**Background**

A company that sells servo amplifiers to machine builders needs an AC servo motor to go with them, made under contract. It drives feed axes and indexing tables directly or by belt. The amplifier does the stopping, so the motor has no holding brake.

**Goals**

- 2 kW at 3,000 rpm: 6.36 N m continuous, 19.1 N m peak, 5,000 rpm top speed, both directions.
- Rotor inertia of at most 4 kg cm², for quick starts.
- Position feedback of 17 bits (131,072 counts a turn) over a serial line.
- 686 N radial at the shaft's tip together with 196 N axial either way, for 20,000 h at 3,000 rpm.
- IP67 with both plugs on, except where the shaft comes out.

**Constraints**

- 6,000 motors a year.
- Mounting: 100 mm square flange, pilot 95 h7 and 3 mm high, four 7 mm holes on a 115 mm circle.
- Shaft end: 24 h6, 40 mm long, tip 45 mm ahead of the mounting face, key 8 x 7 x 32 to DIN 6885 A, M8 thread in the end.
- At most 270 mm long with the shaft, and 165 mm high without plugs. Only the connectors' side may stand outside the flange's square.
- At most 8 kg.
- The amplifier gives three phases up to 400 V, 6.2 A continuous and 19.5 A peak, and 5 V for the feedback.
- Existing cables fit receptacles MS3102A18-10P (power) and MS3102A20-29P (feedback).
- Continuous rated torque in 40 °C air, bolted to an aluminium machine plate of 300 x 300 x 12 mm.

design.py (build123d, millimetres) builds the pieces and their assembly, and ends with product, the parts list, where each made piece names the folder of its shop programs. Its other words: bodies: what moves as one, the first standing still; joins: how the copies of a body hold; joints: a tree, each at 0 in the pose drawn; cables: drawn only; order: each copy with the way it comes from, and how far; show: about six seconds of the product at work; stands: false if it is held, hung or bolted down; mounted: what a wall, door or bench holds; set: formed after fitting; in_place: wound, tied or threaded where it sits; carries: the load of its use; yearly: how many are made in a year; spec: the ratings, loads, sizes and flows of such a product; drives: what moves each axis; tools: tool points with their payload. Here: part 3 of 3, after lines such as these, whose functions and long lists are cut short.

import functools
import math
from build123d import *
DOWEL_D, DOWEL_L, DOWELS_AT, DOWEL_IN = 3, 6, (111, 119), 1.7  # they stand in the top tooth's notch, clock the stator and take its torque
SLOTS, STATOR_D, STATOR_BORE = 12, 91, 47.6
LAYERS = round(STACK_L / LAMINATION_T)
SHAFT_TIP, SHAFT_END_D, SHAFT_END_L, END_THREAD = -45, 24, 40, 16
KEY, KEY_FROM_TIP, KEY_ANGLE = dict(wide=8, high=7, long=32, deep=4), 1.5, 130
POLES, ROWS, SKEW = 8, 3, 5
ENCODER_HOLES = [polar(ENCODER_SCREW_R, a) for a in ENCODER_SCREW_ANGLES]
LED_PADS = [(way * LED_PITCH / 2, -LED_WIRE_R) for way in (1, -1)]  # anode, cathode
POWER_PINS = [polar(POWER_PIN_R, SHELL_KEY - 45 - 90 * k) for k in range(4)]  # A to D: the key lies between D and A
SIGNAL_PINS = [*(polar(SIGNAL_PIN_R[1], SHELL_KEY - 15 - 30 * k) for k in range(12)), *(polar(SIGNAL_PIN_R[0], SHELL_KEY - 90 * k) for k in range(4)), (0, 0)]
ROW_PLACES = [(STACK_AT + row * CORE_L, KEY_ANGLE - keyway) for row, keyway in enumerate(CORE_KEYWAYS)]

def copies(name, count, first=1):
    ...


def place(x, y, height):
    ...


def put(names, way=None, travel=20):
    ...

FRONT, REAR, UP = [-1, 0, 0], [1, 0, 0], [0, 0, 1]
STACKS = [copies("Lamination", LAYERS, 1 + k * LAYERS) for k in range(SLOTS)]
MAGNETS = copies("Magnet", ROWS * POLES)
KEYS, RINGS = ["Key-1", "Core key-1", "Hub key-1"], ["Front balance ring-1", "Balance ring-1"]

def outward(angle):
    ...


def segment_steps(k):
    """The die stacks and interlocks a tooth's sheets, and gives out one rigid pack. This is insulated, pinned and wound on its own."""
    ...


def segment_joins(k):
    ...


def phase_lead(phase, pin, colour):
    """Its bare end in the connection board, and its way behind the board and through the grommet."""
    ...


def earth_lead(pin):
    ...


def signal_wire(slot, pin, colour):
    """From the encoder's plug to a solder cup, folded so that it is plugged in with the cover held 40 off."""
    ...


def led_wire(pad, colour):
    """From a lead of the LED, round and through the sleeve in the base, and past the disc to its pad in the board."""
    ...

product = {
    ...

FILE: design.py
    "joins": [
        *[[name, "Shaft-1", "press"] for name in (*RINGS, *KEYS, "Front bearing inner ring-1", "Rear bearing inner ring-1")],
        *[[core, "Shaft-1", "glue"] for core in copies("Rotor core", ROWS)],
        *[[magnet, f"Rotor core-{k // POLES + 1}", "glue"] for k, magnet in enumerate(MAGNETS)],
        *[["Rotor band-1", ring, "glue"] for ring in RINGS],  # and to the magnets between them
        ["Shaft seal-1", "Bearing cover-1", "press"],
        *[[name, "Frame-1", "press"] for name in ("Lead grommet-1", *copies("Stator dowel", len(DOWELS_AT)))],
        *[[ring, "Encoder hub-1", "glue"] for ring in copies("Encoder bearing inner ring", 2)],
        *[[ring, "Encoder base-1", "glue"] for ring in copies("Encoder bearing outer ring", 2)],
        ["Code disc-1", "Encoder hub-1", "glue"],
        ["Encoder LED-1", "Encoder base-1", "glue"],
        ["Wire sleeve-1", "Encoder base-1", "press"],
        ["Optical sensor-1", "Encoder board-1", "solder"],
        ["Encoder socket-1", "Encoder board-1", "solder"],
        ["Encoder plug-1", "Encoder socket-1", "press"],  # it latches
        ["Rating plate-1", "Frame-1", "glue"],
        ["Inspection dot-1", "Frame-1", "glue"],
        ["Hot surface sign-1", "Frame-1", "glue"],
        ["Voltage label-1", "Power box-1", "glue"],
        *[join for k in range(SLOTS) for join in segment_joins(k)],
        *[[STACKS[k][LAYERS // 2], STACKS[(k + 1) % SLOTS][LAYERS // 2], "weld"] for k in range(SLOTS)],
    ],
    # Power: three phases from the amplifier, up to 400 V, 6.2 A rated and 19.5 A peak, on pins A, B, C of the power
    #   receptacle, by 1.5 mm2 PTFE leads to the connection board, which joins four coils a phase in star. Pin D earths the frame;
    #   the other castings and the power receptacle's shell are clamped to it metal to metal, on masked faces and stops.
    # Encoder: 5 V, 0.1 A from the amplifier on pins H and G of the signal receptacle, serial data on C and D, frame ground on J,
    #   by five AWG 26 wires to the plug on the encoder board, which makes its own 3.3 V and guards the data lines with a TVS array.
    #   The sensor on it runs on 5 V, gives its signals through dividers, and feeds the LED, 20 mA at most, by two AWG 30 wires.
    # There is no brake or fan. Fuses, overload trip and stop circuit belong to the amplifier, which is left out.
    "cables": [
        *phase_lead("U", "A", "red"), *phase_lead("V", "B", "white"), *phase_lead("W", "C", "blue"), earth_lead("D"),
        *[signal_wire(slot, pin, colour) for slot, pin, colour in zip(range(-2, 3), "JHGCD", ("green", "red", "black", "blue", "white"))],
        *[led_wire(pad, colour) for pad, colour in zip(LED_PADS, ("red", "black"))],
    ],
    "order": [
        *[{"group": f"segment {k + 1}", "steps": segment_steps(k)} for k in range(SLOTS)],
        # The segments are stood, spread apart, in a chuck that holds them by their notches and closes them all at once on a mandrel.
        # The seams are welded there. The board goes on over the pins' points and is soldered, and the stator is impregnated.
        {"group": "stator", "steps": [put("@segment 1"), *[put(f"@segment {k + 1}", REAR, 115) for k in range(1, SLOTS)], put("Connection board-1", REAR)]},
        {"group": "rotor", "steps": [
            put("Shaft-1"), put("Front balance ring-1", REAR, 165), put("Core key-1", outward(KEY_ANGLE)),
            *[put(core, REAR, 160) for core in copies("Rotor core", ROWS)], put("Balance ring-1", REAR, 70),
            *[put(magnet, outward(ROW_PLACES[k // POLES][1] + k * 360 / POLES), 10) for k, magnet in enumerate(MAGNETS)],
            {"put": ["Rotor band-1"], "in_place": "wound"},
            put(["Front bearing inner ring-1", "Front bearing outer ring-1"], FRONT, 75), put("Circlip-1", FRONT, 60),
            put(["Rear bearing inner ring-1", "Rear bearing outer ring-1"], REAR, 60), put("Hub key-1", outward(KEY_ANGLE))]},
        {"group": "flange", "steps": [put("Flange-1"), put("Flange O-ring-1", REAR)]},
        {"group": "bearing cover", "steps": [put("Bearing cover-1"), put("Shaft seal-1", FRONT), put("Bearing cover O-ring-1", REAR)]},
        {"group": "bracket", "steps": [put("Rear bracket-1"), put("Bracket O-ring-1", FRONT), put("Wave washer-1", FRONT, 25)]},
        {"group": "cover gasket", "steps": [put("Cover gasket-1"), put(copies("Gasket spacer", 4), REAR, 5)]},
        {"group": "cover", "steps": [
            put("Encoder cover-1"), put("Signal gasket-1", UP),
            put(["Signal receptacle-1", "Signal insert-1", *copies("Signal pin", len(SIGNAL_PINS))], UP), put(copies("Pedestal screw", 4), UP)]},
        {"group": "board", "steps": [put("Encoder board-1"), put("Optical sensor-1", FRONT, 5), put("Encoder socket-1", REAR, 5)]},
        {"group": "base", "steps": [put("Encoder base-1"), put(["Encoder LED-1", "Wire sleeve-1"], FRONT)]},
        {"group": "encoder", "steps": [
            put("Encoder hub-1"), put(["Encoder bearing inner ring-2", "Encoder bearing outer ring-2"], FRONT),
            put("@base", FRONT), put(["Encoder bearing inner ring-1", "Encoder bearing outer ring-1"], FRONT),
            # The wave washer loads both bearings with 25 N before their adhesive sets, and leaves them no play.
            put("Encoder wave washer-1", FRONT), put("Encoder circlip-1", FRONT),
            # The hub is turned in its bearings under a camera, the disc is pushed until its tracks run true within 0.003
            # (35 arc seconds) with their zero over the keyway, and its adhesive is cured by UV light.
            put("Code disc-1", REAR), put("Dust ring-1", REAR), put("@board", REAR), put(copies("Board screw", len(ENCODER_HOLES)), REAR),
            # The finished unit is run against a master encoder, and stores a table of the error that is left.
            put("Flexure-1", FRONT), put(copies("Flexure screw", 2), FRONT)]},
        put("Frame-1"), put(copies("Stator dowel", len(DOWELS_AT)), UP), put("@stator", FRONT, 135),
        put("Lead grommet-1", UP),  # over the three leads, drawn up through the window while the rear end is open
        put("@flange", FRONT, 25), put(copies("Housing screw", 4), FRONT, 25),
        put("@rotor", FRONT, 200),
        put("Bearing shim-1", FRONT, 60), put("@bearing cover", FRONT, 60), put(copies("Bearing cover screw", 3), FRONT),
        put("@bracket", REAR, 60), put(copies("Housing screw", 4, 5), REAR, 25),
        put("Earth terminal-1", UP), put("Earth lock washer-1", UP), put("Earth screw-1", UP),
        put("Box gasket-1", UP), put("Power box-1", UP), put("Power gasket-1", UP),
        # The four leads are soldered into the receptacle's cups and sleeved, and it is lowered on them.
        put(["Power receptacle-1", "Power insert-1", *copies("Power pin", len(POWER_PINS))], UP), put(copies("Power box screw", 4), UP, 35),
        # The hub goes on over its key, and the nut is tightened to 6 N m against the output keyway. Direct current from U to V and W then locks
        # the rotor, the encoder is turned to its zero and screwed tight, and it stores the rest of the angle.
        put("@encoder", REAR, 40), put("Hub washer-1", REAR), put("Hub nut-1", REAR), put(copies("Encoder screw", 2), REAR, 30),
        put("@cover gasket", REAR, 40), put("Encoder plug-1", UP, 10), put("@cover", REAR, 45), put(copies("Cover screw", 4), REAR, 50),
        put("Key-1", outward(KEY_ANGLE)), put(["Rating plate-1", "Inspection dot-1", "Hot surface sign-1"], UP), put("Voltage label-1", [0, -1, 0]),
    ],
    "show": [
        {"move": {"shaft": 90}, "seconds": 0.7}, {"move": {"shaft": 180}, "seconds": 0.7}, {"move": {"shaft": -90}, "seconds": 1},
        {"move": {"shaft": 990}, "seconds": 2.6, "steady": True}, {"move": {"shaft": 720}, "seconds": 1},
    ],
    "carries": [{"on": ["Shaft-1"], "newtons": 686}],
    "stands": False,
    "mounted": ["Flange-1"],
    "spec": {
        "size": [243, 100, 146], "grams": 7000, "volts": 400, "watts": 2000, "ip": 67,  # with both plugs on, and not at the shaft
        "mates": [["Flange-1", "PCD 115"], ["Shaft-1", "M8"]],
        "loads": [{"on": "Shaft-1", "newtons": 196, "way": REAR, "at": place(SHAFT_TIP, 0, 0)}, {"joint": "shaft", "newton_metres": 19.1}],
    },
}
